**Kick-off: spray robot for coating cells**

We sell to builders of thermal-spray cells. They need a six-axis industrial robot arm that arrives with a cold spray gun on its flange, because adapting a general robot costs them weeks per cell. Plan for 1,500 a year.

**Work**
- Payload 40 kg, including gun, bracket and hoses. Reach 2.55 m from axis 1 to the wrist centre.
- Ranges of the bare robot, axes 1 to 6: ±180°, −90/+150°, −180/+75°, ±400°, −125/+120°, ±400°.
- Top speeds, each axis on its own: 175, 175, 175, 250, 250 and 360°/s.

**Installation**
- It stands upright on the customer's welded pedestal; we supply the pedestal's top plate.
- Base and top plate, over everything fixed to them, fit within 650 × 750 mm.
- The robot weighs at most 520 kg, without plate and gun, so that usual cell hoists can lift it.
- Spray dust and washing down: IP67.

**What it must fit**
- Gun: about 26 kg, axis parallel to the flange face, held by four M8 threads on 44 × 76 mm and two 8 mm dowels 76 mm apart.
- Tool flange: 100 mm bolt circle as in ISO 9409-1, but with our six M10 threads; pilot 63 H7, one 8 H7 dowel.
- A process conduit 68 mm across runs from the floor to the wrist; its hoses go on to the gun.
- The existing cabinet holds the six drives and gives three-phase 400 V, and 24 V: 5 A for brakes and 0.3 A for position measuring.

**Safety and service**
- Every axis holds when power fails, and each can be released by hand at the base.
- Axis positions survive a power cut.
- Connectors can be reached for service without undoing the wiring inside the robot.

**Cost**
Factory cost under €20,000, without gun and cabinet. Processes and suppliers are open.

---

**1. What full reach asks**

The worst case is the arm stretched level. The flange is then 2.51 m from axis 2, so the payload alone makes 40 × 9.81 × 2.51 = 985 Nm there, and 40 × 9.81 × 1.42 = 557 Nm at axis 3. With the arm's own weight I estimate 3,700 and 1,225 Nm. Most of the load is the robot itself, so mass far out is what to avoid.

**2. A serial arm that folds past itself**

A parallel linkage would keep the axis 3 motor low, but it jams as its links come into line, short of 180°. Axis 3 needs 255°, so the arm is serial, with its motor in the elbow.

The shoulder lies 175 mm forward of axis 1 and 495 mm up. The lower arm is 1,095 mm; the upper arm lies 175 mm above axis 3 and reaches 1,270 mm. Stretched, that is 175 + 1,095 + √(175² + 1,270²) = 2,552 mm.

At −180° the upper arm lies 175 mm below axis 3. A forked lower arm would have its web in the way, so the arm stands on one side and the elbow passes beside it.

**3. Wrist motors behind, gears in front**

Two 4.2 kg motors at the wrist would add 8.4 × 9.81 × 1.28 = 105 Nm to axis 3 and need cables through axis 4. Instead, three 1.2 kW motors lie in the elbow. One turns the arm tube; the others drive concentric shafts inside it. No cable enters the tube, which allows ±400°.

The cost aim decides the gearing. Only axes 1 to 3 get bought cycloidal reducers. Axis 4 uses two spur stages; axes 5 and 6 use spur gears and bought 12:1 hypoid sets, with a bought bevel pair after that of axis 6. Six motors come in three sizes.

In the wrist, both spur pairs have 60 mm centres. With 43:37 and 38:42 teeth, the 58.5 mm offset gear of axis 5 passes the 60 mm centre gear of axis 6 with 0.75 mm to spare, so the finished wrist slides straight on.

**4. Torque and speed, joint by joint**

Motor torque × ratio × 0.85, against what the gearing bears:

| Axis | Ratio | Motor gives, Nm | Used, rated / peak, Nm | Motor speed needed / available, rpm |
|---|---|---|---|---|
| 1 | 126 | 1,610 | 1,470 / 3,600 | 3,685 / 4,600 |
| 2 | 159 | 4,730 | 3,700 / 9,300 | 4,638 / 4,700 |
| 3 | 156 | 1,990 | 1,225 / 3,060 | 4,550 / 4,600 |
| 4 | 51.8 | 176 | 175 / 440 | 2,157 / 5,000 |
| 5 | 82.6 | 281 | 180 / 420 | 3,442 / 5,000 |
| 6 | 74.5 | 253 | 80 / 140 | 4,468 / 5,000 |

I take the gun's centre of mass as 0.44 m ahead of the wrist centre and 0.2 m beside axis 6. It then asks 25.5 × 9.81 × 0.48 = 120 Nm of axis 5. Bracket and hoses, 14.5 kg at 0.3 m, add 43 Nm.

The joints carry torque by friction. On axis 2, sixteen M12 screws at 113 mm radius see 9,300 / 0.113 = 82 kN, and grade 8.8 grips with 16 × 42 × 0.15 = 101 kN. On axis 3, fourteen M10 at 44 mm see 70 kN. Grade 8.8 would give only 14 × 29 × 0.15 = 61 kN there, so that joint needs grade 12.9, about 100 kN.

**5. A full turn on a small base**

Axis 1 has a hollow reducer, with the motor 142 mm behind it on the turning frame. The harness rises through a steel tube of 62 mm bore on the axis.

A fixed 40 mm stop pin against the base's 24 mm lug would stop (20 + 12) / 195 rad, or 9°, short of each end. The pin therefore hangs on an M12 axle and swings 17° each way, which restores the full ±180°.

Three feet take six M16 screws. An emergency tilt of 14,100 Nm over 354 mm lifts one foot with 40 kN, or 20 kN a screw; the proof load of grade 8.8 is 91 kN. The top plate is 40 mm thick, for 35 mm of thread, or 23 mm under the two guide bushings.

**6. Iron where it must be stiff, aluminium where it hangs far out**

Base, frame, lower arm, elbow housing, gear case, arm tube and tilt housing are ductile iron. At 1,500 a year, sand casting with cores gives closed, hollow shapes for modest tooling; weldments would need many sealed seams. The wrist fork and the covers are aluminium, to save mass. Castings need 1.5° of draft, 3 mm of stock on machined faces, and openings that carry their cores.

**7. Keeping dust out and oil in**

Turning outputs have lip seals; motor spigots and reducer flanges have O-rings. Base cover, connector plate and elbow cover squeeze foam gaskets from 2.5 to 1.6 mm on steel washers, so screw torque cannot crush them. A 3 mm bulkhead with nine glands shuts the electrical room off from the open base.

**8. Lines, brakes and memory**

Five lines of the harness pass behind the seat of motor 1, climb inside the lower arm and end in plugs on the elbow. Slack loops serve axes 2 and 3. The process conduit runs outside, in hinged holders.

Each motor has a spring brake and a resolver. Behind the connector plate, one board carries six brake release buttons; another counts turns on a lithium battery. The plate draws out on slack lines.

The buttons take the cabinet's 24 V, which a power cut takes away. Each robot therefore comes with a loose 24 V lead-acid battery of 7 Ah, kept on its charger beside the cell. A 5 A fuse at its terminal protects the thin lines to the buttons from a short. With the cabinet switched off, the battery's plug goes into the power socket in place of the cabinet's. It feeds the buttons alone, so the brakes hold until one is pressed. All six brakes draw about 3.2 A, so even half the charge holds them open for 3.5 / 3.2 = 1.1 hours.

**9. A bracket that can be made from plate**

Four kinds of milled or laser-cut aluminium plate, screwed and dowelled together, hold the gun 436 mm ahead of the wrist centre. No casting pattern is needed, and a gun with other screw holes needs only a new saddle.

**Making**
- Main bodies and the larger covers: sand cast, milled, painted.
- Gears: 16MnCr5, turned, hobbed, case hardened, ground on their seats, then honed on their flanks.
- Concentric shafts: ground stock, turned at both ends.
- Tool flange: drop forged, turned, splined, ground.
- Sheet parts: laser cut. Gaskets: cut on steel-rule dies.
- Bought: motors, reducers, hypoid and bevel sets, bearings, seals, connectors, dampers, gun.

**Assembly and service**
1. Hang reducer 1 under the frame, bolt on the base, press in the cable tube, and anchor the unit.
2. Add motor 1, reducer 2, motor 2 and the lower arm.
3. Hang on the elbow with reducer 3 and motor 3.
4. Build gear case, tube and shafts on the bench and bolt them on. Push the wrist motors into mesh and close the elbow.
5. Build and shim the wrist separately; fix it with four M10.
6. Draw the harness up from the base, clamp it, and close the base.
7. Fit bracket, gun and hoses.

The wrist motors withdraw to the rear with their pinions, once the elbow cover is off.

**Check against the brief**
- Reach: met, 2,552 mm for 2.55 m.
- Payload: missed for continuous work at full reach. With 40 kg centred like gun and bracket, 0.39 m ahead of the wrist centre, axes 2 and 3 need about 40 × 9.81 × 0.255 = 100 Nm more than their rated torque, though far less than their peak. Nearer in, to be tested. Before I release the robot for building, reducers 2 and 3 must be larger, with new seats in frame, lower arm and elbow, but with the same ratios, as their motors have no speed to spare. Since the arm's weight is an estimate, they need a tenth over 3,800 and 1,325 Nm, or 4,180 and 1,460 Nm mean, which also covers their own extra weight. The wrist has under a tenth in hand, on estimated masses: 163 of 175 Nm on axis 4, 163 of 180 Nm on axis 5, and up to 40 × 9.81 × 0.2 = 78 of 80 Nm on axis 6. Gun, bracket and hoses must first be weighed and their centres found; if they ask more, the bracket must bring the gun nearer.
- Ranges: missed by axis 2 over the base's rear box, which stops the lower arm at about 120° instead of 150°. Axis 1 carries the arm over every side of the base, so the box would be in its way wherever it stood. The controller therefore stops axis 2 just short of 120° there, and stops axis 1 short of the box while the arm leans further; can your customers' cells live with that? Elsewhere the links of the bare robot meet them, each axis alone; the harness is to be tested over full travel. With the gun on, the controller keeps the wrist inside what bracket and hoses allow.
- Speeds: the motors turn fast enough, each axis alone; to be tested under load. Lifting at full reach asks 3,800 × 3.05 / 0.85 = 13.6 kW of the 5.5 kW motor of axis 2, which it can give only briefly, if at all: its maker's torque curve must show 3,800 / 159 / 0.85 = 28 Nm at 4,638 rpm before release. Motor 6 also turns with axes 4 and 5, so they cannot all run at full speed together.
- Footprint: met, 566 × 681 mm of 650 × 750 mm.
- Mass: met by calculation, 465 kg, which leaves 55 kg for the larger reducers; to be weighed.
- IP67: to be tested.
- Gun, flange and conduit interfaces: met, with M8 holes on 44 × 76 mm and dowels 76 mm apart; six M10 on 100 mm, a 63 mm pilot and an 8 mm dowel; and holders for 68 mm.
- Cabinet interface: open. The measuring board's draw on its 0.3 A is still to be worked out. Does your drive for motor 2 give 28 A, and 55 A at peak? The brakes draw an estimated 3.2 A of the 5 A. The elbow's power plug must be confirmed for its 630 V rating.
- Holding and position memory: provided; to be tested. The brakes' torque is still to be specified: at least 3,800 / 159 = 24 Nm on motor 2 and 1,325 / 156 = 8.5 Nm on motor 3.
- Hand release: provided by the buttons, in a power cut with the loose battery plugged in; to be tested. Someone pinned by the arm can then be freed, once the arm is propped or slung so that it cannot drop.
- Connector access: provided by the slack behind the connector plate; to be tested with the stiff power leads.
- Cost: not costed; bought parts, castings and machining must be priced at 1,500 a year against the €20,000 before release.

The model still has the smaller reducers 2 and 3 with their present seats, names no grade for the axis 3 screws, and leaves out the loose battery.

Two trade-offs remain. Reducer 1's bearings are specified for 7,050 Nm of tilt, which its supplier must confirm; the frame's skirt has no room for a larger unit, so the controller eases axis 2 at long reach. Gear play is estimated at 4 minutes of arc on axis 6, or 0.4 mm at the nozzle tip, 330 mm off the axis.

design.py (build123d, millimetres) builds the pieces and their assembly, and ends with product, the parts list, where each made piece names the folder of its shop programs. Its other words: bodies: what moves as one, the first standing still; joins: how the copies of a body hold; joints: a tree, each at 0 in the pose drawn; couples: gears, screws, belts and cables; followers: pushed along until they touch; cables: drawn only; order: each copy with the way it comes from, and how far; show: about six seconds of the product at work; stands: false if it is held, hung or bolted down; mounted: what a wall, door or bench holds; pushed: stays until it is moved on; yearly: how many are made in a year; spec: the ratings, loads, sizes and flows of such a product; drives: what moves each axis; tools: tool points with their payload. Part 1 of 6:

FILE: design.py
"""Six-axis industrial robot, 40 kg at 2.55 m, with a cold spray gun on its flange.

Each link has a frame of its own on its axis: x forward, y to the robot's left and z up,
with the lower arm upright and the upper arm level.
"""
import math
from collections import namedtuple
from functools import cache

from build123d import *


# ---------------------------------------------------------------- kinds of feature
# An outline is a list of corner discs (u, v, radius), anticlockwise, with a band drawn taut round them.
# "way" is the side that a feature opens to; u, v are (y, z) across X, (x, z) across Y and (x, y) across Z.
Pocket = namedtuple("Pocket", "name way mouth floor outline lead turn", defaults=(0, 0))
Holes = namedtuple("Holes", "name kind way level spots d depth turn lean", defaults=(0, 0))  # drill, tap, port, ream; flat: a counterbore that rises from level; turned about Z or leaned about Y
Groove = namedtuple("Groove", "name way level outline width depth turn", defaults=(0,))
Round = namedtuple("Round", "start outside inside grooves", defaults=((), ()))  # steps of (diameter, to z); grooves of (diameter, from z, to z)
Teeth = namedtuple("Teeth", "module count start end play", defaults=(0.03,))  # play: the backlash of the mesh, half of it off each gear
Key = namedtuple("Key", "width height depth length")  # DIN 6885; depth: in the shaft
Bearing = namedtuple("Bearing", "bore outside width")
LockNut = namedtuple("LockNut", "d pitch outside width")
Motor = namedtuple("Motor", "side length flange circle screw spigot shaft reach cap key")
Reducer = namedtuple("Reducer", "carrier length case case_from flange flange_from flange_to crank sun bore")

PITCH = {3: 0.5, 4: 0.7, 5: 0.8, 6: 1, 8: 1.25, 10: 1.5, 12: 1.75, 16: 2}
PORT_PITCH = {10: 1, 16: 1.5}
PLUG_PITCH = {12: 1, 16: 0.75, 23: 1}
TAP_DRILL = {3: 2.5, 4: 3.3, 5: 4.2, 6: 5, 8: 6.8, 10: 8.5, 12: 10.2, 16: 14}
CLEAR = {3: 3.4, 4: 4.5, 5: 5.5, 6: 6.6, 8: 9, 10: 11, 12: 13.5, 16: 18}
CAP_HEAD = {3: (5.5, 2.5), 4: (7, 3), 5: (8.5, 4), 6: (10, 5), 8: (13, 6), 10: (16, 8), 12: (18, 10), 16: (24, 14)}  # ISO 4762: head, key
DRILL_POINT = 140
LEAD = 0.5  # lead-in chamfer of seats and shaft ends
EDGE_BREAK = 0.3  # cut edges that a hand meets are broken so much, which isn't drawn
DOWEL_SLIDE = 1  # a dowel has so much room each way along its slot
STOCK = 3  # machining stock on castings
DRAFT = 1.5
SLIP = 0.06  # a spigot is this much under its seat
TIGHT = 0.02  # a pressed shaft is this much over its bore
KEYED = 0.03  # a shaft is this much under the bore of its keyed wheel
MOTOR_SHIFT = 0.25  # a wrist motor moves this far each way in its seat, to set the play of its pinion
END_FLOAT = 0.1
CAGE_ROOM = 4  # behind the cup of a taper roller bearing


def polar(radius, angle, about=(0, 0)):
    return about[0] + radius * math.cos(math.radians(angle)), about[1] + radius * math.sin(math.radians(angle))


def circle_of(count, diameter, first=0, about=(0, 0)):
    return [polar(diameter / 2, first + 360 * k / count, about) for k in range(count)]


def disc(diameter, at=(0, 0)):
    return [(*at, diameter / 2)]


def oblong(u0, u1, v0, v1, r):
    return [(u1 - r, v0 + r, r), (u1 - r, v1 - r, r), (u0 + r, v1 - r, r), (u0 + r, v0 + r, r)]


def grown(outline, by):
    return [(u, v, r + by) for u, v, r in outline]


def corners(u, v, about=(0, 0)):
    return [(about[0] + a * u, about[1] + b * v) for a, b in ((1, 1), (-1, 1), (-1, -1), (1, -1))]


def shifted(spots, by):
    return [(u + by[0], v + by[1]) for u, v in spots]


def leaned(outline, lean):
    """An outline across Y, turned about Y."""
    return [(*polar(v, 90 - lean, polar(u, -lean)), r) for u, v, r in outline]


def sense(way):
    return -1 if way[0] == "-" else 1


def facing(name, way, level, outline, turn=0):
    return Pocket(name, way, level + 3 * STOCK * sense(way), level, outline, 0, turn)


def seat(name, way, mouth, floor, diameter, at=(0, 0), lead=LEAD):
    return Pocket(name, way, mouth, floor, disc(diameter, at), lead)


def port(name, way, level, spots, depth, d=16, rise=20):
    """Spot faces and fine threads for DIN 908 plugs."""
    return [*(Pocket(name + " spot face", way, level + rise * sense(way), level, disc(d + 8, at)) for at in spots), Holes(name, "port", way, level, spots, d, depth)]


def hole_and_slot(way, level, spots, d, depth):
    """For two dowels that stand in another piece: a reamed hole places this one, and a slot that points at the hole clocks it."""
    angle = math.degrees(math.atan2(spots[1][1] - spots[0][1], spots[1][0] - spots[0][0]))
    return [Holes("dowel", "ream", way, level, spots[:1], d, depth), Pocket("dowel slot", way, level, level - depth * sense(way), [(*polar(s * DOWEL_SLIDE, angle, spots[1]), d / 2) for s in (-1, 1)])]


def journal_of(bearing):
    """Shaft fit k5 to m5."""
    return bearing.bore + (0.01 if bearing.bore < 25 else 0.015 if bearing.bore < 50 else 0.025)


def seat_of(bearing):
    """Housing fit M7 for ball bearings, N7 for taper rollers."""
    return bearing.outside - (0.012 if bearing not in CUP else 0.025 if bearing.outside < 80 else 0.04)


def sliding_seat(bearing):
    """Housing fit H7: the bearing is pressed on its shaft first, and its outer ring slides in."""
    return bearing.outside + 0.015


def tip_of(teeth):
    return teeth.module * (teeth.count + 2)


def centres(a, b):
    return a.module * (a.count + b.count) / 2


# ---------------------------------------------------------------- axes
SHOULDER = (175, 495)  # axis 2, forward of axis 1 and above the mounting face
LOWER_ARM = 1095
ELBOW_RISE = 175
UPPER_ARM = 1270
FLANGE_OUT = 135
POSE = (-36, -12, 50.5, 162, 34, -165)
RANGES = ((-180, 180), (-90, 150), (-180, 75), (-400, 400), (-125, 120), (-400, 400))
SPEEDS = (175, 175, 175, 250, 250, 360)

# ---------------------------------------------------------------- bought drive parts
KEY_4, KEY_5, KEY_5_LONG = Key(4, 4, 2.5, 16), Key(5, 5, 3, 14), Key(5, 5, 3, 32)
KEY_6, KEY_6_LOW = Key(6, 6, 3.5, 36), Key(6, 4, 2.5, 20)
BIG_MOTOR = Motor(176, 247, 16, 200, 12, 114, 35, 70, 58, Key(10, 8, 5, 50))
MID_MOTOR = Motor(130, 236, 12, 145, 8, 110, 24, 54, 50, Key(8, 7, 4, 22))
WRIST_MOTOR = Motor(80, 205, 8, 90, 6, 70, 19, 20, 36, None)  # hollow shaft end
MOTOR_PLATE, MOTOR_PLATE_SCREWS, MOTOR_CAP_SCREWS = oblong(-34, 34, 20, 184, 3), corners(29, 76, (0, 102)), [(-27, 228), (27, 228)]  # on the front side of motor 2
PINION_SHANK, PINION_FLAT, PINION_GRIP = 12, 5, 22
REDUCER_1 = Reducer(190, 106, 236, 8, 290, 18, 32, 136, 92, 72)
REDUCER_2 = Reducer(256, 102, 276, 8, 330, 22, 42, 140, 32, 0)
REDUCER_3 = Reducer(152, 76, 174, 12, 218, 16, 40, 84, 20, 40)
INPUT_2, INPUT_3 = (-98, -86), (-106, -106)  # from the motor's face: end of the sun gear, seat of its centre screw
RATIO_1, RATIO_2, RATIO_3, HYPOID = 36.75, 159, 156, 12
BALL_6001, BALL_6002, BALL_6003, BALL_6302, BALL_61906 = Bearing(12, 28, 8), Bearing(15, 32, 9), Bearing(17, 35, 10), Bearing(15, 42, 13), Bearing(30, 47, 9)
ANGULAR_3203, NEEDLE_16, NEEDLE_20 = Bearing(17, 40, 17.5), Bearing(16, 22, 14), Bearing(20, 26, 16)
TAPER_32004, TAPER_32005, TAPER_32006 = Bearing(20, 42, 15), Bearing(25, 47, 15), Bearing(30, 55, 17)
TAPER_32910, TAPER_32918, TAPER_32920 = Bearing(50, 72, 15), Bearing(90, 125, 23), Bearing(100, 140, 25)
CUP = {TAPER_32004: 12, TAPER_32005: 11.5, TAPER_32006: 13, TAPER_32910: 12, TAPER_32918: 18, TAPER_32920: 20}  # width of the outer ring
ABUTMENT = {TAPER_32004: 36, TAPER_32005: 40, TAPER_32006: 48, TAPER_32910: 65, TAPER_32918: 117, TAPER_32920: 131}  # bore of the shoulder behind it
SEAL_1, SEAL_4, SEAL_5, SEAL_SUPPORT, SEAL_6 = Bearing(70, 90, 10), Bearing(120, 150, 12), Bearing(100, 120, 8), Bearing(85, 100, 9), Bearing(40, 55, 7)
SEAL_SHAFT, SEAL_SHAFT_REAR = Bearing(32, 45, 7), Bearing(32, 52, 7)
CORD, CORD_GROOVE, CORD_DEPTH = 2.5, 3, 2  # O-rings, squeezed by a fifth
CARRIER_RING = disc(114)
BUTTON_RING, SOCKET_RING, AIR_RING = (12, 1), (24.5, 1.5), (18.5, 1.5)  # under the heads of the panel fittings: mean diameter, cord
SEAL_WASHER = 1
SHIM = 0.5  # DIN 988; each pack is chosen at assembly, to set preload and mesh
SHIMS = {"Tube shim": (90, 110), "Tilt shim": (37, 47), "Support shim": (50, 62), "Pinion shim": (17, 24), "Bevel shaft shim": (20, 28), "Bevel wheel shim": (25, 35)}
NUT_15, NUT_20, NUT_30 = LockNut(15, 1, 30, 6), LockNut(20, 1, 32, 6), LockNut(30, 1.5, 45, 7)
END_WASHER = 3

# ---------------------------------------------------------------- gears, along their link's axis
# Play is set at assembly: the wrist motors are pushed into mesh, the layshaft is picked by tooth thickness for its wheel and case, and shims set the hypoid and bevel pairs.
# That leaves 1.3, 2 and 4 minutes of arc on axes 4, 5 and 6.
PINION_1, WHEEL_1 = Teeth(2, 32, 257, 281, 0.08), Teeth(2, 110, 258, 278, 0.08)
PINION_SHORT, PINION_LONG = Teeth(1, 18, 145, 159), Teeth(1, 18, 162, 176)
LAY_WHEEL, LAY_PINION, WHEEL_4 = Teeth(1, 120, 146, 158), Teeth(1.5, 17, 196, 228), Teeth(1.5, 132, 198, 226)
WHEEL_5, WHEEL_6 = Teeth(1, 144, 163, 175), Teeth(1, 96, 146, 158)
# As the wrist goes on, the offset gear of axis 5 passes clear of the centre gear of axis 6.
CENTRE_5, OFFSET_5 = (Teeth(1.5, count, -178, -166, 0.06) for count in (43, 37))
CENTRE_6, OFFSET_6 = (Teeth(1.5, count, -160, -148, 0.06) for count in (38, 42))
BEVEL_MODULE, BEVEL_PINION, BEVEL_WHEEL, BEVEL_FACE, BEVEL_PLAY = 3, 19, 20, 14, 0.02  # flank pressure 1120 MPa at 80 N m, 1480 at 140
FLANGE_SPLINE, PINION_SPLINE = Teeth(1, 23, 8, 24, 0.02), Teeth(1, 18, 77, 90, 0.02)  # involute splines; a lock nut clamps each hub

# ---------------------------------------------------------------- pedestal plate and base
PLATE_ACROSS, PLATE_T, PLATE_HOLE = 566, 40, 340
FEET = (0, 120, 240)
FOOT_TOP, FOOT_BOLTS = 32, (218, 254)
ANCHORS = [polar(r, a) for a in FEET for r in FOOT_BOLTS]  # six M16
BUSHINGS = [polar(FOOT_BOLTS[1], a) for a in FEET[1:]]
BUSHING_D = 25
BUSHING = Round(-12, [(BUSHING_D + 2 * TIGHT, 0), (BUSHING_D - SLIP, 10)], [(CLEAR[16], 10)])
PLATE = [(*at, 6) for at in circle_of(8, (PLATE_ACROSS - 12) / math.cos(math.pi / 8), 22.5)]
PLATE_CUTS = [*(seat("guide bushing seat", "+Z", 0, BUSHING.start, BUSHING_D, at) for at in BUSHINGS), Holes("anchors", "tap", "+Z", 0, ANCHORS, 16, PLATE_T + 4)]
BASE_DRUM = [(0, 6), (232, 6), (230, 90), (211, 126), (203, 130), (113, 134), (108, 147), (0, 147)]
BASE_ROOM = [(0, 0), (221, 0), (219, 87), (203, 117), (112, 122), (100, 109), (32, 109), (32, 152), (0, 152)]
FOOT = [(170, -56, 6), (260, -56, 6), (272, -34, 6), (272, 34, 6), (260, 56, 6), (170, 56, 6)]
FOOT_TOWER = [(20, oblong(170, 266, -61, 61, 4)), (42, oblong(170, 262, -60, 60, 4)), (138, oblong(174, 220, -57, 57, 4))]
FOOT_POCKET = [(35, oblong(199, 300, -45, 45, 10)), (145, oblong(194, 305, -49, 49, 10))]
BASE_RIB_T, BASE_RIB_FROM = 10, 72
STOP_PADS, STOP_PAD = [a * s for s in (1, -1) for a in (30, 50, 70, 90)], [(152, 0, 11), (196, 0, 11)]
STOP_RADIUS, STOP_LUG_TOP, STOP_LUG_T = 195, 166, 24
BOX_REAR, BOX_HALF, BOX_LOW, BOX_HIGH, BOX_RIM = -277, 168, 15, 192, 22
BOX_MIDDLE = (BOX_LOW + BOX_HIGH) / 2
BOX = oblong(-BOX_HALF + 3, BOX_HALF - 3, BOX_LOW, BOX_HIGH, 16)
BOX_MOUTH = oblong(-BOX_HALF + BOX_RIM, BOX_HALF - BOX_RIM, BOX_LOW + BOX_RIM, BOX_HIGH - BOX_RIM, 20)
PIN_SWEEP = [(0, 128), (220, 128), (254, 196), (0, 196)]
CARRIER_1_Z, BASE_BOSS_Z, CABLE_TUBE_D = 140, 112, 70
CARRIER_1_HOLES = Holes("carrier screws", "drill", "-Z", BASE_BOSS_Z, circle_of(12, 156, 15), CLEAR[12], 38)
BOX_TAPS = Holes("cover screws", "tap", "-X", BOX_REAR, corners(151, 75, (0, BOX_MIDDLE)), 6, 12)
VENT_X, VENT_AT, VENT_D = 197, (0, 122), 30
DRAIN_AT, DRAIN_D, DRAIN_RIB = (46, 0), 8, oblong(95, 190, -16, 16, 4)  # the oil of axis 1 runs out under its reducer to a plug behind the front cap
DRAIN_PORT = Holes("axis 1 drain", "port", "+X", VENT_X - 10, [VENT_AT], 16, 15)
BASE_CUTS = [
    *(facing("foot", "-Z", 0, disc(170, polar(220, a))) for a in FEET),
    Pocket("notch in the front foot", "-Z", 0, 9, oblong(266, 283, -10, 10, 6.5)),
    facing("underside of the boss", "-Z", BASE_BOSS_Z, disc(190)),
    seat("cable tube seat", "-Z", BASE_BOSS_Z, CARRIER_1_Z + 8, CABLE_TUBE_D),
    CARRIER_1_HOLES,
    Holes("anchor holes", "drill", "-Z", 0, ANCHORS, CLEAR[16], 37),
    *(seat("guide bushing seat", "-Z", 0, 12, BUSHING_D, at) for at in BUSHINGS),
    facing("top of the boss", "+Z", CARRIER_1_Z + 4, disc(230)),
    seat("carrier seat", "+Z", CARRIER_1_Z + 4, CARRIER_1_Z, REDUCER_1.carrier),
    Groove("O-ring groove", "+Z", CARRIER_1_Z, CARRIER_RING, CORD_GROOVE, CORD_DEPTH),
    Holes("drain hole", "drill", "+Z", CARRIER_1_Z, [DRAIN_AT], DRAIN_D, CARRIER_1_Z - VENT_AT[1]),
    Holes("washer seats", "flat", "+Z", FOOT_TOP, ANCHORS, 34, 6),
    facing("cover face", "-X", BOX_REAR, grown(BOX, 20)),
    BOX_TAPS,
    Holes("vent cap seat", "flat", "+X", DRAIN_PORT.level, [VENT_AT], VENT_D, 11),
    Holes("vent boss", "flat", "+X", VENT_X, [VENT_AT], 40, 6),
    DRAIN_PORT,
    Holes("drain way", "drill", "+X", DRAIN_PORT.level, [VENT_AT], 13, DRAIN_PORT.level - DRAIN_AT[0]),
]
CABLE_TUBE = Round(BASE_BOSS_Z - 5, [(76, BASE_BOSS_Z), (CABLE_TUBE_D + 4 * TIGHT, CARRIER_1_Z - 2), (CABLE_TUBE_D - SLIP, 316)], [(62, 316)])

# ---------------------------------------------------------------- base cover, connector plate and boards
FOAM, GASKET, LIMITER_D = 2.5, 1.6, 11  # a foam gasket is squeezed by 36 %, until its cover seats on ISO 7092 washers
BULKHEAD_T = 3  # it shuts the boards' room off from the open base
# The glands lie across the box from their lines' sockets, so that the connector plate draws out on the slack
POWER_GLANDS, SIGNAL_GLANDS, BULKHEAD_EARTH = [(-116, 96), (-116, 136), (-116, 56), (-76, 96)], [(-38, 56), (0, 96), (-76, 56), (0, 56), (-38, 96)], (-10, 156)
POWER_GLAND, SIGNAL_GLAND, GLAND_LONG = (20, 14), (16, 9), 24  # thread, widest line
COVER_FRONT, COVER_BACK, VISOR, COVER_WALL = BOX_REAR - BULKHEAD_T - GASKET, -360, -398, 5
PANEL_T, PANEL = 4, oblong(-146, 146, 34, 172, 10)
PANEL_WINDOW = oblong(-132, 132, 51, 155, 5)
PANEL_TAPS = Holes("plate screws", "tap", "-X", COVER_BACK, [(y, z) for y in (-125, 0, 125) for z in (42, 164)], 5, 12)
COVER_FLUTES = [[(*at, 7), (*corner, 16)] for at, corner in zip(BOX_TAPS.spots, corners(166, 90, (0, BOX_MIDDLE)))]
BASE_COVER_SEATS = Holes("screw seats", "flat", "-X", COVER_FRONT - 9, BOX_TAPS.spots, 12, 3)
BASE_COVER_CUTS = [
    facing("joint face", "+X", COVER_FRONT, grown(BOX, 20)),
    Holes("cover screws", "drill", "+X", COVER_FRONT, BOX_TAPS.spots, CLEAR[6], 16),
    facing("plate seat", "-X", COVER_BACK, grown(PANEL, 4)),
    BASE_COVER_SEATS,
    PANEL_TAPS,
]
POWER_AT, POWER_CUT, POWER_SCREWS = (108, 103), (35, 86), (16, 51.5)  # size 16 B industrial connector
SOCKETS_AT, SOCKET_D = [(62, 136), (62, 100)], 20  # measurement and customer sockets
AIR_AT, AIR_D = (62, 67), 16  # M16 x 1.5
EARTH_AT = (41, 60)
BATTERY_AT, BATTERY_SCREWS = (22, 103), [(0, -41), (0, 41)]
BOARD_T, BOARD_GAP, BOARD_HOLE = 1.6, 11, 3.2
STANDOFF_D, STANDOFF_HEAD, STANDOFF_THREAD = 4.2, 5.5, 7
BRAKE_BOARD, BRAKE_BOARD_AT = (126, 34), (-65, 135)
MEASURING_BOARD, MEASURING_BOARD_AT = (126, 60), (-65, 85)
BRAKE_PLUG, RESOLVER_PLUGS, LINK_PLUG, BATTERY_PLUG = (38, -8), [(-44, 22), (-28, 22), (4, 22)], (56, 8), (56, -10)  # on the boards
PAIRS_PLUG, PAIRS_PITCH = (-26, -8), 3  # on the brake release board, for the motor leads' brake and thermistor pairs
MOTOR_LEADS = [(4, 5, 6), (1,), (2,), (3,)]  # the motors of each lead, in the order of the power glands
LEAD_PAIRS = [(lead, axis) for lead, axes in enumerate(MOTOR_LEADS) for axis in (*axes, None)]  # along that plug: a pair for each brake of a lead, then one for its thermistors
BUTTONS, BUTTON_D = [(16 * k - 40, 8) for k in range(6)], 10
BUTTONS_AT = shifted(BUTTONS, BRAKE_BOARD_AT)


def board_holes(size):
    return corners(size[0] / 2 - 5, size[1] / 2 - 5) + [(0, 5 - size[1] / 2)]


# ---------------------------------------------------------------- frame
SKIRT_Z, DECK_Z, MOTOR_1_Z, DRUM_Y, MOTOR_2_Y = 172, 290, 312, -70, 72
MOTOR_1_AT = (-centres(PINION_1, WHEEL_1), 0)
SKIRT = [(0, 169), (148, 169), (153, 174), (155, 182), (155, 194), (152, 200), (150, 280), (144, 291), (130, 304), (0, 322)]
DRUM = [(0, -73), (165, -73), (168, 0), (166, 12), (160, 18), (149, 18), (146, 10), (141, 10), (138, 40), (133, 46), (124, 46), (121, 52), (0, 54)]  # radius, y
NECK = [(208, 40, 120, -20, 20), (224, 30, 165, -44, 56), (241, 20, 226, -50, 58), (262, 20, 258, -56, 56), (296, 20, 284, -62, 44), (335, 20, 308, -66, 24), (390, 20, 332, -67, 17), (470, 20, 341, -67, 16)]  # z, rear, front, right, left
COLUMN = [(60, 300, 20), (100, 600, 20), (20, 545, 25), (-34, 470, 24), (-38, 300, 20)]
HOOD = oblong(-36, 78, 280, 400, 16)
HOOD_Y, HOOD_CAP, HOOD_CAP_D = 112, (28, 353), 60
LIFTING_LUG, LIFTING_EYE = [(40, 560, 10), (110, 640, 10), (-8, 644, 13), (-22, 590, 12), (-18, 540, 12)], (4, 624)
MOTOR_1_BOSS = [(-140, 222, 16), (-85, 307, 9), (-203, 307, 9), (-200, 246, 12)]
FRAME_MARKS = (-10, 94)  # synchronisation lugs round the drum
GEAR_ROOM = [(0, 160), (115, 160), (115, 206), (138, 216), (138, 272), (126, 287), (35, 287), (35, 330), (0, 330)]
DRUM_ROOM = [(0, -80), (135, -80), (135, -42), (141, -36), (141, -5), (124, 8), (122, 34), (86, 38), (82, 57), (54, 57), (54, 82), (0, 82)]
HARNESS_WAY, HARNESS_WAY_Z = [(0, 0, 44), (36, 72, 30), (-75, 82, 20), (-80, 50, 20)], (320, 390)
STOP_PIVOT, STOP_PIN_D, STOP_AXLE_D, STOP_SWING = 286, 40, 12, 17
STOP_STEP = STOP_PIVOT - 6  # above it the pocket is narrower, as the chin draws in
STOP_POCKETS = [Pocket(name, "-Z", mouth, floor, oblong(STOP_RADIUS - 20.5, STOP_RADIUS + 20.5, -half, half, 11))
                for name, mouth, floor, half in (("stop pin pocket", 215, STOP_STEP, 36), ("room for the pin's head", STOP_STEP, STOP_PIVOT + 23, 26))]
STOP_SEAT = Holes("stop screw seat", "flat", "+X", 236, [(0, STOP_PIVOT)], 22, 54)
STOP_AXLE = [Holes("stop screw", "drill", "+X", STOP_SEAT.level, STOP_SEAT.spots, STOP_AXLE_D + 0.2, 22), Holes("stop screw", "tap", "+X", STOP_RADIUS - 20.5, STOP_SEAT.spots, STOP_AXLE_D, 22)]
STOP_PIN = Round(147 - STOP_PIVOT, [(STOP_PIN_D, 14)])
STOP_PIN_CUTS = [Holes("axle hole", "drill", "+X", STOP_PIN_D / 2, [(0, 0)], STOP_AXLE_D + 0.2, STOP_PIN_D + 1)]
CASE_1_TAPS = Holes("reducer 1 screws", "tap", "-Z", SKIRT_Z, circle_of(16, 268, 11.25), 10, 20)
CASE_2_TAPS = Holes("reducer 2 screws", "tap", "-Y", DRUM_Y, circle_of(16, 304, 11.25, SHOULDER), 12, 24)
MOTOR_1_TAPS = Holes("motor 1 screws", "tap", "+Z", MOTOR_1_Z, circle_of(4, MID_MOTOR.circle, 45, MOTOR_1_AT), 8, 16)
MOTOR_2_TAPS = Holes("motor 2 screws", "tap", "+Y", MOTOR_2_Y, circle_of(4, BIG_MOTOR.circle, 45, SHOULDER), 12, 23)
FRAME_DAMPER = Holes("damper screw", "tap", "+Z", 338, [(0, -117)], 6, 14)
FORWARD_DAMPER = Holes("forward damper screw", "tap", "+X", 250, [(-85, 188)], 6, 14, lean=-22)  # the lower arm's lug lands flat on this damper, just past the forward end of axis 2
FORWARD_BOSS = leaned(oblong(170, FORWARD_DAMPER.level + STOCK + 1, 156, 220, 7), FORWARD_DAMPER.lean)
CLAMP_HIGH, CLAMP_EYE, CLAMP_SCREWS = 42, 21, [(0, -24), (0, 24)]  # the harness's clamp blocks
FRAME_HOLDER_AT = (-36, 274)
FRAME_HOLDER_TAPS = Holes("holder screws", "tap", "-X", -209, shifted(CLAMP_SCREWS, FRAME_HOLDER_AT), 5, 10)
FRAME_PORTS = [port("axis 2 oil", "+Y", 50, [polar(112, 100, SHOULDER), polar(112, 260, SHOULDER)], 20), port("axis 1 oil", "+Y", 146, [(-52, 256), (-42, 226)], 26),
               port("axis 1 fill and level", "-Y", -146, [(52, 276)], 26)]  # filled to its lip, the oil stands half way up the teeth of wheel and pinion
FRAME_CUTS = [
    facing("reducer 1 face", "-Z", SKIRT_Z, disc(320)),
    seat("reducer 1 seat", "-Z", SKIRT_Z, 210, REDUCER_1.case, lead=1),
    facing("underside of the deck", "-Z", DECK_Z, disc(130)),
    seat("seal seat", "-Z", DECK_Z, DECK_Z + SEAL_1.width, SEAL_1.outside),
    seat("cable tube way", "-Z", DECK_Z + SEAL_1.width, 324, 76, lead=0),
    *STOP_POCKETS,
    CASE_1_TAPS,
    facing("motor 1 face", "+Z", MOTOR_1_Z, oblong(-222, -75, -80, 80, 11)),
    seat("motor 1 seat", "+Z", MOTOR_1_Z, MOTOR_1_Z - 5, MID_MOTOR.spigot, MOTOR_1_AT),
    seat("pinion room", "+Z", MOTOR_1_Z - 5, 244, 76, MOTOR_1_AT, 0),
    MOTOR_1_TAPS,
    facing("damper pad", "+Z", FRAME_DAMPER.level, oblong(-42, 42, -152, -88, 11)),
    FRAME_DAMPER,
    facing("reducer 2 face", "-Y", DRUM_Y, disc(340, SHOULDER)),
    seat("reducer 2 seat", "-Y", DRUM_Y, -37, REDUCER_2.case, SHOULDER, 1),
    CASE_2_TAPS,
    Pocket("holder pad", "-Y", -72, FRAME_HOLDER_AT[0] + 16, oblong(-235, FRAME_HOLDER_TAPS.level, 222, 330, 11)),
    FRAME_HOLDER_TAPS,
    Pocket("forward damper pad", "-Y", -110, -62, leaned(oblong(FORWARD_DAMPER.level, FORWARD_DAMPER.level + 26, 145, 231, 11), FORWARD_DAMPER.lean)),
    FORWARD_DAMPER,
    facing("motor 2 face", "+Y", MOTOR_2_Y, oblong(SHOULDER[0] - 94, SHOULDER[0] + 94, SHOULDER[1] - 94, SHOULDER[1] + 94, 20)),
    seat("motor 2 seat", "+Y", MOTOR_2_Y, 55, BIG_MOTOR.spigot, SHOULDER),
    MOTOR_2_TAPS,
    facing("cap face", "+Y", HOOD_Y + 2, disc(84, HOOD_CAP)),
    seat("cap seat", "+Y", HOOD_Y + 2, 78, HOOD_CAP_D, HOOD_CAP),
    seat("lifting eye", "+Y", 15, -15, 30, LIFTING_EYE, 0),
    *(cut for cuts in FRAME_PORTS for cut in cuts),
    STOP_SEAT,
    *STOP_AXLE,
]

# ---------------------------------------------------------------- lower arm
ARM_PARTING, ARM_WALL = -160, 9
ARM_ROWS = [(8, 133, -72, -250), (250, 129, -72, -243), (470, 122, -78, -235), (710, 113, -95, -229), (880, 107, -101, -224), (990, 106, -104, -217), (1078, 102, -108, -200)]  # z, half width, inner face, outer face
ARM_ENDS = [(ARM_PARTING, 10), (-60, 32), (-60, 1050), (ARM_PARTING, 1076), (-260, 1030), (-260, 32)]  # y, z
HUB_2_Y, HUB_3_Y, HUB_SEAT_Y, HEAD_FLOOR_Y = -112, -120, -140, -157
HEAD = (0, LOWER_ARM)
LOWER_HUB = [(0, -105), (135, -105), (138, ARM_PARTING), (137, -180), (131, -186), (97, -187), (89, -195), (84, -238), (74, -247), (0, -248)]
UPPER_HUB = [(0, -117), (109, -117), (111, ARM_PARTING), (107, -166), (82, -167), (70, -172), (60, -187), (0, -187)]
ARM_RELIEF_Y, ARM_RELIEFS = -110, [disc(356), [(55, 150, 18), (170, 120, 18), (170, 222, 18), (55, 224, 18)], [(-170, 120, 20), (-76, 150, 20), (-76, 228, 20), (-170, 228, 20)]]
GATE_PAD = -139  # the runner is cut off here
ARM_LUG = [(48, 190, 7), (88, 176, 7), (92, 212, 7), (52, 228, 7)]
WINDOWS_Z = (465, 708)
ARM_WINDOWS = [oblong(-32, 32, z - 45, z + 45, 26) for z in WINDOWS_Z]
ARM_OVALS = [[(-44, 108, 30), (44, 108, 30)], [(-30, 1016, 28), (30, 1016, 28)]]
ARM_HOLDER_Z, ARM_CLAMP_Z, ARM_CLAMP_Y = 16, WINDOWS_Z[1], -216  # the harness is held on the hub, goes in at the lower oval, and is held again between two ribs behind the upper window
ARM_HOLDER_TAPS = Holes("holder screws", "tap", "-Y", -245, [(s, ARM_HOLDER_Z) for _, s in CLAMP_SCREWS], 5, 11)
ARM_CLAMP_HOLES = Holes("harness clamp screws", "drill", "-Y", ARM_CLAMP_Y - 11, [(s, ARM_CLAMP_Z) for _, s in CLAMP_SCREWS], CLEAR[5], 13)
ARM_FLUTE = [(0, 240, 25), (0, 405, 25)]
CARRIER_2_SPOTS = [polar(113, a) for a in (*range(180, 361, 15), 75, 90, 105)]
CASE_3_SPOTS = [polar(98, a, HEAD) for a in (*range(0, 181, 15), 250, 270, 290)]
ARM_DAMPER = Holes("damper screw", "tap", "+X", 130, [(ARM_PARTING, 325)], 6, 16)
CLAMP_PADS = [Holes("clamp screws", "tap", "-Y", y, [(-45, z), (45, z)], 8, 18) for y, z in ((-238, 483), (-231, 792))]
ARM_PADS = Holes("equipment holes", "tap", "-Y", -247, [(-55, 215), (55, 215), (-27, 172), (27, 172)], 8, 16)
HEAD_PORTS = port("axis 3 oil", "-Y", -185, circle_of(2, 84, 0, HEAD), 26)  # fill and drain, with the lower arm level
LOWER_ARM_CUTS = [
    facing("shoulder face", "+Y", HUB_2_Y + 4, disc(290)),
    seat("carrier seat", "+Y", HUB_2_Y + 4, HUB_2_Y, REDUCER_2.carrier),
    Holes("carrier screws", "drill", "+Y", HUB_2_Y, CARRIER_2_SPOTS, CLEAR[12], 30),
    facing("elbow face", "+Y", HUB_3_Y, disc(228, HEAD)),
    seat("reducer 3 seat", "+Y", HUB_3_Y, HEAD_FLOOR_Y, REDUCER_3.case, HEAD, 1),
    seat("room for the centre screw", "+Y", HEAD_FLOOR_Y, HEAD_FLOOR_Y - 8, 30, HEAD, 0),
    Holes("reducer 3 screws", "drill", "+Y", HUB_3_Y, CASE_3_SPOTS, CLEAR[8], 22),
    Holes("carrier screw seats", "flat", "-Y", HUB_SEAT_Y, CARRIER_2_SPOTS, 20, 115),
    Holes("reducer 3 screw seats", "flat", "-Y", HUB_SEAT_Y, CASE_3_SPOTS, 15, 85),
    *(facing("pad", "-Y", pads.level, disc(32, at)) for pads in (ARM_PADS, *CLAMP_PADS) for at in pads.spots),
    ARM_PADS,
    *CLAMP_PADS,
    *HEAD_PORTS,
    facing("holder pad", "-Y", ARM_HOLDER_TAPS.level, oblong(-38, 38, ARM_HOLDER_Z - 19, ARM_HOLDER_Z + 19, 11)),
    ARM_HOLDER_TAPS,
    Holes("clamp screw seats", "flat", "-Y", ARM_CLAMP_HOLES.level, ARM_CLAMP_HOLES.spots, 15, 6),
    ARM_CLAMP_HOLES,
    facing("damper pad", "+X", ARM_DAMPER.level, oblong(-195, -125, 285, 365, 11)),
    ARM_DAMPER,
]

# ---------------------------------------------------------------- elbow housing, its cover and the gear case
AXIS_4 = (0, ELBOW_RISE)
ELBOW_PARTING, ELBOW_WALL, ELBOW_RIGHT, ELBOW_FRONT = -66, 8, -88, 175
CARRIER_3_Y, MOTOR_3_Y, MOTOR_WALL, GEAR_WALL = -80, -48, 122, 140
UPPER_ROWS = [(-181, -42, 196, 76, 218, 128), (-168, -64, 203, 68, 252, 124), (-142, -82, 206, 60, 303, 122), (-112, -86, 207, 56, 326, 124), (-60, -86, 208, 56, 329, 136), (75, -86, 208, 56, 330, 160), (ELBOW_FRONT - 20, -86, 208, 56, 330, 160)]  # x, right, left, low, high, chin
COLLAR_ROWS = [(112, -80, 200, 62, 324, 160), (136, -118, 209, 55, 331, 159), (ELBOW_FRONT + STOCK, -118, 209, 55, 331, 159)]
LOBE_ROWS = [(-84, 92, -140, -112, 128), (ELBOW_PARTING, 95, -150, -120, 132), (204, 87, -143, -111, 117), (236, 42, -137, -105, 100), (246, 24, -130, -98, 92), (251, 10, -116, -86, 80)]  # y, front, rear, low, high
WAIST, WAIST_Y = oblong(-134, 84, 45, 165, 14), 191  # fills the groove between the two lobes
HUB_RIB = [(-80, oblong(-120, MOTOR_WALL + 5, 76, 92, 7)), (-22, oblong(-40, MOTOR_WALL + 3, 78, 90, 5))]  # y, outline: between the motors, it ties the hub to the motor wall
HUB_RIB_FOOT = oblong(-50, MOTOR_WALL + 5, 56, 84, 5)
SEAM_ANGLE, SEAM_OUT = 53, 65  # the cover parts on an upright plane, turned so far from the arm
SEAM_FLUTES = [(200, 258, 0), (200, 172, 0), (205, 78, 0), (203, -74, 0), (40, -101, -90), (-112, -50, 200), (-136, 122, 180), (-70, 314, 90), (70, 308, 80)]
SEAM_SCREWS = [flute[:2] for flute in SEAM_FLUTES]
SEAM_TAPS = Holes("cover screws", "tap", "+Y", SEAM_OUT, SEAM_SCREWS, 6, 13, SEAM_ANGLE)
SEAM_SEATS = Holes("screw seats", "flat", "+Y", SEAM_OUT + 8, SEAM_SCREWS, 14, 3)
SEAM_FIELD = oblong(-185, 260, -135, 355, 40)
LAYSHAFT_ANGLE, MOTOR_4_ANGLE, MOTOR_5_ANGLE, MOTOR_6_ANGLE = 3, 75, 80, -60
LAYSHAFT_AT = polar(centres(WHEEL_4, LAY_PINION), LAYSHAFT_ANGLE, AXIS_4)
WRIST_MOTORS_AT = [polar(centres(LAY_WHEEL, PINION_SHORT), MOTOR_4_ANGLE, LAYSHAFT_AT), polar(centres(WHEEL_5, PINION_LONG), MOTOR_5_ANGLE, AXIS_4), polar(centres(WHEEL_6, PINION_SHORT), MOTOR_6_ANGLE, AXIS_4)]
WRIST_MOTOR_TAPS = Holes("wrist motor screws", "tap", "-X", MOTOR_WALL, [s for at in WRIST_MOTORS_AT for s in circle_of(4, WRIST_MOTOR.circle, 45, at)], 6, 10)
MOTOR_3_TAPS = Holes("motor 3 screws", "tap", "+Y", MOTOR_3_Y, circle_of(4, MID_MOTOR.circle, 45), 8, 16)
CARRIER_3_HOLES = Holes("carrier screws", "drill", "+Y", MOTOR_3_Y - 16, circle_of(14, 88), CLEAR[10], 28)
CASE_TAPS = Holes("gear case screws", "tap", "+X", ELBOW_FRONT, [(190, 266), (189, 152), (104, 93), (96, 303), (-16, 314), (-92, 300), (-90, 84)], 10, 19)
CASE_DOWELS = [(194, 225), (-58, 316)]
JUNCTION_X, JUNCTION_AT, JUNCTION_SCREWS = 97, (80, -30), (47, 24)
JUNCTION_TAPS = Holes("junction screws", "tap", "+X", JUNCTION_X, corners(*JUNCTION_SCREWS, JUNCTION_AT), 5, 9)
HANGER_TAPS = Holes("harness bracket screws", "tap", "-Z", 50, [(158, -66), (158, -34)], 6, 10)
DAMPER_PAD_Y, DAMPER_CORE, DAMPER_SPIGOT = -120, 30, 6  # the buffer's steel core stands in a seat, which takes the blow
ELBOW_DATUM, ELBOW_RIB = Holes("datum hole", "drill", "+Y", 212, [(107, 187)], 6, 4), oblong(84, 96, -72, 104, 3)
ELBOW_DAMPER = Holes("damper screw", "tap", "-Y", DAMPER_PAD_Y + DAMPER_SPIGOT, [(140, 112)], 12, 22)
ELBOW_CUTS = [
    facing("hub face", "-Y", ELBOW_RIGHT, disc(190)),
    seat("carrier seat", "-Y", ELBOW_RIGHT, CARRIER_3_Y, REDUCER_3.carrier),
    Groove("O-ring groove", "-Y", CARRIER_3_Y, CARRIER_RING, CORD_GROOVE, CORD_DEPTH),
    seat("input way", "-Y", CARRIER_3_Y, -60, 56, lead=0),
    facing("damper pad", "-Y", DAMPER_PAD_Y, disc(50, ELBOW_DAMPER.spots[0])),
    seat("damper seat", "-Y", DAMPER_PAD_Y, ELBOW_DAMPER.level, DAMPER_CORE, ELBOW_DAMPER.spots[0]),
    ELBOW_DAMPER,
    facing("motor 3 face", "+Y", MOTOR_3_Y, oblong(-74, 63.5, -74, 74, 32)),
    seat("motor 3 seat", "+Y", MOTOR_3_Y, CARRIER_3_HOLES.level, MID_MOTOR.spigot),
    CARRIER_3_HOLES,
    MOTOR_3_TAPS,
    ELBOW_DATUM,
    facing("gear case face", "+X", ELBOW_FRONT, oblong(-135, 225, 40, 345, 40)),
    *(facing("bearing boss", "+X", GEAR_WALL, disc(60, at)) for at in (AXIS_4, LAYSHAFT_AT)),
    *(cut for b, at in ((BALL_6001, AXIS_4), (BALL_6002, LAYSHAFT_AT)) for cut in (
        seat("bearing seat", "+X", GEAR_WALL, GEAR_WALL - b.width, sliding_seat(b), at),
        seat("relief under the bearing", "+X", GEAR_WALL - b.width, GEAR_WALL - b.width - 4, b.outside - 5, at, 0))),
    CASE_TAPS,
    Holes("dowels", "ream", "+X", ELBOW_FRONT, CASE_DOWELS, 8, 12),
    facing("junction pad", "+X", JUNCTION_X, oblong(15, 145, -72, 12, 11)),
    Pocket("junction window", "+X", JUNCTION_X, 78, oblong(JUNCTION_AT[0] - 40, JUNCTION_AT[0] + 40, JUNCTION_AT[1] - 20, JUNCTION_AT[1] + 20, 11)),
    JUNCTION_TAPS,
    *(cut for y, z in WRIST_MOTORS_AT for cut in (
        facing("wrist motor face", "-X", MOTOR_WALL, oblong(y - 46, y + 46, z - 46, z + 46, 26)),
        seat("wrist motor seat", "-X", MOTOR_WALL, MOTOR_WALL + 5, WRIST_MOTOR.spigot + 2 * MOTOR_SHIFT, (y, z)),
        seat("pinion way", "-X", MOTOR_WALL + 5, GEAR_WALL + 4, 26, (y, z), 0))),
    WRIST_MOTOR_TAPS,
    facing("bracket pad", "-Z", HANGER_TAPS.level, oblong(138, 180, -88, -12, 11)),
    HANGER_TAPS,
    facing("cover face", "+Y", SEAM_OUT, SEAM_FIELD, SEAM_ANGLE),
    SEAM_TAPS,
]
ELBOW_COVER_CUTS = [  # the cover's own y is square to the seam
    facing("joint face", "-Y", SEAM_OUT + GASKET, SEAM_FIELD),
    Holes("cover screws", "drill", "+Y", SEAM_SEATS.level, SEAM_SCREWS, CLEAR[6], 8),
    SEAM_SEATS,
]
CASE_ROWS = [(ELBOW_FRONT - STOCK, 0, 0), (192, -0.6, 0), (194, -2, 0), (236, -3.5, 16), (247, -9, 20), (253, -20, 20)]  # x, growth of the collar's outline, drop of its top
CASE_CONE = [(246, [(0, ELBOW_RISE, 106), (140, 150, 24), (160, 215, 30), (130, 262, 24)]), (284, [(0, ELBOW_RISE, 92), (74, 168, 22), (72, 190, 24), (64, 208, 22)])]
CONE_ROOM = [(238, [(0, ELBOW_RISE, 97), (118, 160, 18), (152, 215, 26), (108, 244, 18)]), (274, [(0, ELBOW_RISE, 85), (76, 168, 18), (78, 192, 20), (68, 210, 18)])]
NOSE_END, CASE_SEAT_X, CASE_INSIDE = 335, 205, 236
CASE_NOSE = [(0, 245), (103, 245), (88, NOSE_END + STOCK), (0, NOSE_END + STOCK)]
NOSE_ROOM = [(0, 225), (59, 225), (59, 256), (56, 259), (56, 299), (67, 302), (67, 345), (0, 345)]
TUBE_REAR_BEARING, TUBE_FRONT_BEARING = CASE_INSIDE, 321  # backs of the inner rings
LAYSHAFT_BOSS = WHEEL_4.end + BALL_6302.width + 1  # the layshaft goes in complete: its front bearing passes sideways between this face and the axis 4 wheel
TUBE_CUPS, LAYSHAFT_END = (TUBE_REAR_BEARING + TAPER_32918.width, TUBE_FRONT_BEARING - TAPER_32920.width), LAYSHAFT_BOSS + BALL_6302.width
CASE_PORTS = [port("axis 4 oil", "+X", 251, [(136, 268), (140, 135)], 16)]
CASE_BOSS, NOSE_LUG = disc(20, (81, 278)), polar(91, -41, AXIS_4)
GEAR_CASE_CUTS = [
    facing("joint face", "-X", ELBOW_FRONT, oblong(-135, 225, 40, 345, 40)),
    facing("tube bearing boss", "-X", CASE_INSIDE, disc(160, AXIS_4)),
    facing("layshaft boss", "-X", LAYSHAFT_BOSS, disc(62, LAYSHAFT_AT)),
    seat("rear bearing seat", "-X", CASE_INSIDE, TUBE_CUPS[0], seat_of(TAPER_32918), AXIS_4, 1),
    seat("room for the cage", "-X", TUBE_CUPS[0], TUBE_CUPS[0] + CAGE_ROOM, ABUTMENT[TAPER_32918], AXIS_4, 0),
    seat("layshaft bearing seat", "-X", LAYSHAFT_BOSS, LAYSHAFT_END + END_FLOAT, sliding_seat(BALL_6302), LAYSHAFT_AT),
    seat("relief under the bearing", "-X", LAYSHAFT_END + END_FLOAT, LAYSHAFT_END + 1.5, BALL_6302.outside - 6, LAYSHAFT_AT, 0),
    Holes("gear case screws", "drill", "-X", ELBOW_FRONT, CASE_TAPS.spots, CLEAR[10], 35),
    *hole_and_slot("-X", ELBOW_FRONT, CASE_DOWELS, 8, 12),
    facing("nose face", "+X", NOSE_END, disc(190, AXIS_4)),
    seat("seal seat", "+X", NOSE_END, NOSE_END - SEAL_4.width, SEAL_4.outside, AXIS_4, 1),
    seat("front bearing seat", "+X", NOSE_END - SEAL_4.width, TUBE_CUPS[1], seat_of(TAPER_32920), AXIS_4, 1),
    seat("room for the cage", "+X", TUBE_CUPS[1], TUBE_CUPS[1] - CAGE_ROOM, ABUTMENT[TAPER_32920], AXIS_4, 0),
    Holes("screw seats", "flat", "+X", CASE_SEAT_X, CASE_TAPS.spots, 20, 50),
    *(cut for cuts in CASE_PORTS for cut in cuts),
]
HANGER_T, HANGER_WIDE, HANGER_FROM, HANGER_X, HANGER_LOW = 3, (-96, -22), 147, 215, -44
HANGER_CLAMP_AT = (-36, -10)
HARNESS_CLAMP_TAPS = Holes("clamp screws", "tap", "+Z", 0, CLAMP_SCREWS, 5, 16)
HARNESS_HOLDER_HOLES = Holes("holder screws", "drill", "+Z", 0, CLAMP_SCREWS, CLEAR[5], CLAMP_HIGH)
UPPER_LINES = [(14, (0, 0)), (9, (13, 0)), (9, (-13, 0)), (8, (0, -13.5)), (11, (0, 13.5))]  # motors 4 to 6, resolvers, customer, air, motor 3: diameter, place in the bundle
POWER_PLUG, SIGNAL_PLUG, AIR_PLUG = (23, 26), (16, 20), (12, 15)  # thread, outside
JUNCTION_PLUGS = [("Power plug", POWER_PLUG, (-27, -11)), ("Signal plug", SIGNAL_PLUG, (-9, 16)), ("Signal plug", SIGNAL_PLUG, (22, 16)), ("Air plug", AIR_PLUG, (33, -9)), ("Power plug", POWER_PLUG, (6, -11))]
JUNCTION_T, SOCKET_END, PLUG_END = 5, 17, 36
DAMPER_SEAT, DAMPER_HIGH, DAMPER_GRIP = 4, 22, 27

# ---------------------------------------------------------------- arm tube
WRIST_SEAM = -188  # from the wrist centre
TUBE_END = UPPER_ARM + WRIST_SEAM
TUBE_JOURNAL = Round(212, [(journal_of(TAPER_32918), 262), (96, 294), (journal_of(TAPER_32920), TUBE_FRONT_BEARING), (SEAL_4.bore, NOSE_END + 2)])
TUBE_COLLAR = 86
TUBE_RADII = [(366, 85), (378, 77), (386, 67), (402, 62), (700, 56), (1030, 52)]  # x, radius
TUBE_ROOM = [(0, 200), (23, 200), (23, 240), (36, 255), (40, 330), (60, 352), (60, 366), (52, 398), (47, 700), (43, 1030), (43, 1046), (18, 1058), (18, 1095), (0, 1095)]
TUBE_FLATS = [(425, 57), (1012, 49)]  # x, half the width over the two flats
WRIST_HALF = (108, 82)
TUBE_FLARE = [(1004, 48, 48, 44), (1022, 58, 56, 48), (1038, 84, 72, 48), (1052, 105, 80, 45), (1060, *WRIST_HALF, 44), (TUBE_END + STOCK, *WRIST_HALF, 44)]  # x, half width, half height, corner
WRIST_TAPS = Holes("wrist screws", "tap", "+X", TUBE_END, [(-22, -68), (22, -68)], 10, 19)
WRIST_BOLTS, BOLT_SEAT_X = Holes("wrist bolts", "drill", "+X", TUBE_END, [(90, 32), (-90, 32)], CLEAR[10], 20), TUBE_END - 18
WRIST_DOWELS = [(-55, 55), (55, 55)]
TUBE_TAPS = Holes("wheel screws", "tap", "-X", TUBE_JOURNAL.start, circle_of(8, 70, 22.5), 8, 15)
TUBE_DOWEL = Holes("wheel dowel", "ream", "-X", TUBE_JOURNAL.start, [(35, 0)], 8, 12)
TUBE_CUTS = [
    facing("wrist face", "+X", TUBE_END, oblong(-122, 122, -96, 96, 40)),
    seat("bearing seat", "+X", TUBE_END, TUBE_END - BALL_61906.width, seat_of(BALL_61906)),
    seat("seal seat", "+X", TUBE_END - BALL_61906.width, TUBE_END - BALL_61906.width - SEAL_SHAFT.width - 2, SEAL_SHAFT.outside, lead=0),
    WRIST_TAPS,
    Holes("dowels", "ream", "+X", TUBE_END, WRIST_DOWELS, 8, 12),
    WRIST_BOLTS,
    *(Pocket("bolt recess", "+Z", WRIST_HALF[1], 21, oblong(1018, BOLT_SEAT_X, *sorted((s * 75, s * 116)), 6.5)) for s in (1, -1)),
    seat("rear seal seat", "-X", TUBE_JOURNAL.start, TUBE_JOURNAL.start + SEAL_SHAFT_REAR.width + 1, SEAL_SHAFT_REAR.outside),  # it keeps the gear oil out of the tube
    TUBE_TAPS,
    TUBE_DOWEL,
]

# ---------------------------------------------------------------- wrist, about its centre
SLOT_HALF, SLOT_REAR, CHAMBER_D, CHAMBER_Y, SIDE_Y = 38, -86, 130, 46, 100
FORK_ROWS = [(WRIST_SEAM - STOCK, *WRIST_HALF, 44), (-168, *WRIST_HALF, 44), (-150, 106, 79, 40), (-110, 104, 79, 36), (-70, 103, 82, 32), (-25, 102, 83, 30)]

CHEEKS = {-1: [(0, -106), (88, -106), (95, -99), (98, -88), (98, -30), (0, -30)], 1: [(0, 104), (83, 104), (86, 97), (87, 88), (87, 30), (0, 30)]}  # radius, y: gear side and support side
OIL_WAYS_X = (-114, -100)  # cored ways lead from the wrist's oil plug across the fork to the spur gears, and past both pinion shafts to the hollows and gear chambers
CROSS_WAY = oblong(*OIL_WAYS_X, -26, -8, 6)
FORK_HOLLOWS = [oblong(-168, -110, 29, 60, 8), oblong(-130, -30, 16, 60, 8), oblong(-120, -20, -64, -42, 8), oblong(*OIL_WAYS_X, -52, 26, 6)]
SCOOP_R, SCOOP_FLOOR, FORK_SEAT_X = 80, 55, -168
PINION_ANGLE = 16  # the pinion shafts lie this far under the level of axis 5
PINION_5_AT, PINION_6_AT = (polar(centres(CENTRE_5, OFFSET_5), a) for a in (180 + PINION_ANGLE, -PINION_ANGLE))
GEAR_POCKET, GEAR_FLOOR, NEEDLE_X = [(*PINION_5_AT, 34), (*PINION_6_AT, 35), (0, 0, 36)], -138, -76
WRIST_RING = Groove("O-ring groove", "-X", WRIST_SEAM, grown(GEAR_POCKET, 4.5), CORD_GROOVE, CORD_DEPTH)
RING_PROUD = 0.2  # the pinion bearings' outer rings stand so far out of their seats, so that the retainer clamps them
SEAT_MOUTH = GEAR_FLOOR + RING_PROUD
RETAINER_T, RETAINER_TAPS = 4, Holes("retainer screws", "tap", "-X", SEAT_MOUTH, circle_of(4, 52, 0, PINION_5_AT) + circle_of(4, 52, 0, PINION_6_AT), 5, 9.5)  # it takes the hypoid pinions' thrust
SIDE_COVER_D, SIDE_SCREWS = 168, circle_of(8, 152, 9)
FORK_PORTS = [port("wrist oil", "-Y", -100, [(-108, -22)], 28, 10, 10)]
WRIST_CLAMP_TAPS = Holes("clamp screws", "tap", "+Y", 98, [(-130, -2), (-130, -38)], 8, 14)
FORK_DATUM, FORK_MARK = Holes("datum spot", "flat", "-Y", -86, [(-135, -61)], 12, 12), oblong(90, 102, -90, -68, 3)  # the lug is the synchronisation mark of axis 5
CARTRIDGE_Y, CARTRIDGE_T, PINION_TIP, PINION_WAY = 54, 11, -39, 22
CARTRIDGE_TAPS = Holes("trunnion screws", "tap", "+Y", CARTRIDGE_Y, circle_of(8, 114, 180 + PINION_ANGLE)[1:], 6, 9)
FORK_CUTS = [
    facing("joint face", "-X", WRIST_SEAM, oblong(-122, 122, -96, 96, 40)),
    Pocket("gear room", "-X", WRIST_SEAM, SEAT_MOUTH, GEAR_POCKET),
    *(cut for at in (PINION_5_AT, PINION_6_AT) for cut in (
        seat("pinion bearing seat", "-X", SEAT_MOUTH, GEAR_FLOOR + ANGULAR_3203.width, ANGULAR_3203.outside, at),
        seat("relief under the bearing", "-X", GEAR_FLOOR + ANGULAR_3203.width, NEEDLE_X - NEEDLE_20.width, 31, at, 0),
        seat("needle bearing seat", "-X", NEEDLE_X - NEEDLE_20.width, NEEDLE_X, NEEDLE_20.outside, at))),
    *(Holes("pinion way", "drill", "-X", NEEDLE_X, [at], PINION_WAY, depth) for at, depth in ((PINION_5_AT, 22), (PINION_6_AT, 34))),
    WRIST_RING,
    RETAINER_TAPS,
    Holes("wrist screws", "drill", "-X", WRIST_SEAM, WRIST_TAPS.spots + WRIST_BOLTS.spots, CLEAR[10], 24),
    *hole_and_slot("-X", WRIST_SEAM, WRIST_DOWELS, 8, 12),
    Holes("screw seats", "flat", "+X", FORK_SEAT_X, WRIST_TAPS.spots, 20, 90),
    *(cut for way, floor, seal in (("-Y", CHAMBER_Y, SEAL_5), ("+Y", CARTRIDGE_Y, SEAL_SUPPORT)) for s in [sense(way)] for cut in (
        seat("cover recess", way, 110 * s, SIDE_Y * s, SIDE_COVER_D + 2, lead=0),
        seat("gear chamber", way, SIDE_Y * s, floor * s, CHAMBER_D),
        seat("seal seat", way, floor * s, (SLOT_HALF - 1) * s, seal.outside),
        Pocket("screw recess", way, 112 * s, 78 * s, oblong(FORK_SEAT_X, -104, 14, 90, 6.5)),
        Holes("cover screws", "tap", way, SIDE_Y * s, SIDE_SCREWS, 5, 11))),
    CARTRIDGE_TAPS,
    FORK_DATUM,
    *(cut for cuts in FORK_PORTS for cut in cuts),
    facing("clamp pad", "+Y", WRIST_CLAMP_TAPS.level, oblong(-146, -114, -72, 24, 6.5)),
    WRIST_CLAMP_TAPS,
]
TRUNNION_Y, WHEEL_FACE_Y, WHEEL_BACK_Y = 88, 68, 80
SIDE_COVER = Round(91, [(60, 95), (CHAMBER_D - SLIP, SIDE_Y), (SIDE_COVER_D, 108), (114, 110), (48, 111)], [(seat_of(TAPER_32005), TRUNNION_Y + TAPER_32005.width + SHIM), (ABUTMENT[TAPER_32005], 105)])
SIDE_SEATS = Holes("screw seats", "flat", "+Z", 103, SIDE_SCREWS, 9.5, 6)
SIDE_RING = Groove("O-ring groove", "-Z", SIDE_Y, disc(136), CORD_GROOVE, CORD_DEPTH)
SIDE_COVER_CUTS = [Holes("cover screws", "drill", "+Z", 108, SIDE_SCREWS, CLEAR[5], 9), SIDE_SEATS, Holes("centre mark", "drill", "+Z", 111, [(0, 0)], 4, 1), SIDE_RING]
# The tilt housing runs in a taper roller bearing in each cheek: in the side cover on the gear side, and on the support trunnion on the other.
# They are shimmed 0.1 tight when cold, as the fork grows 0.07 more than the housing. The bevel pinion has its own pair, back to back inside the trunnion.
TILT_HUB_Y, TILT_FLAT, TILT_BORE, SUPPORT_Y = 72, 42, 66, 37
BEVEL_BEARINGS, WHEEL_6_HUB = (36, 72), 91  # backs of the inner rings; end of the hypoid wheel's hub
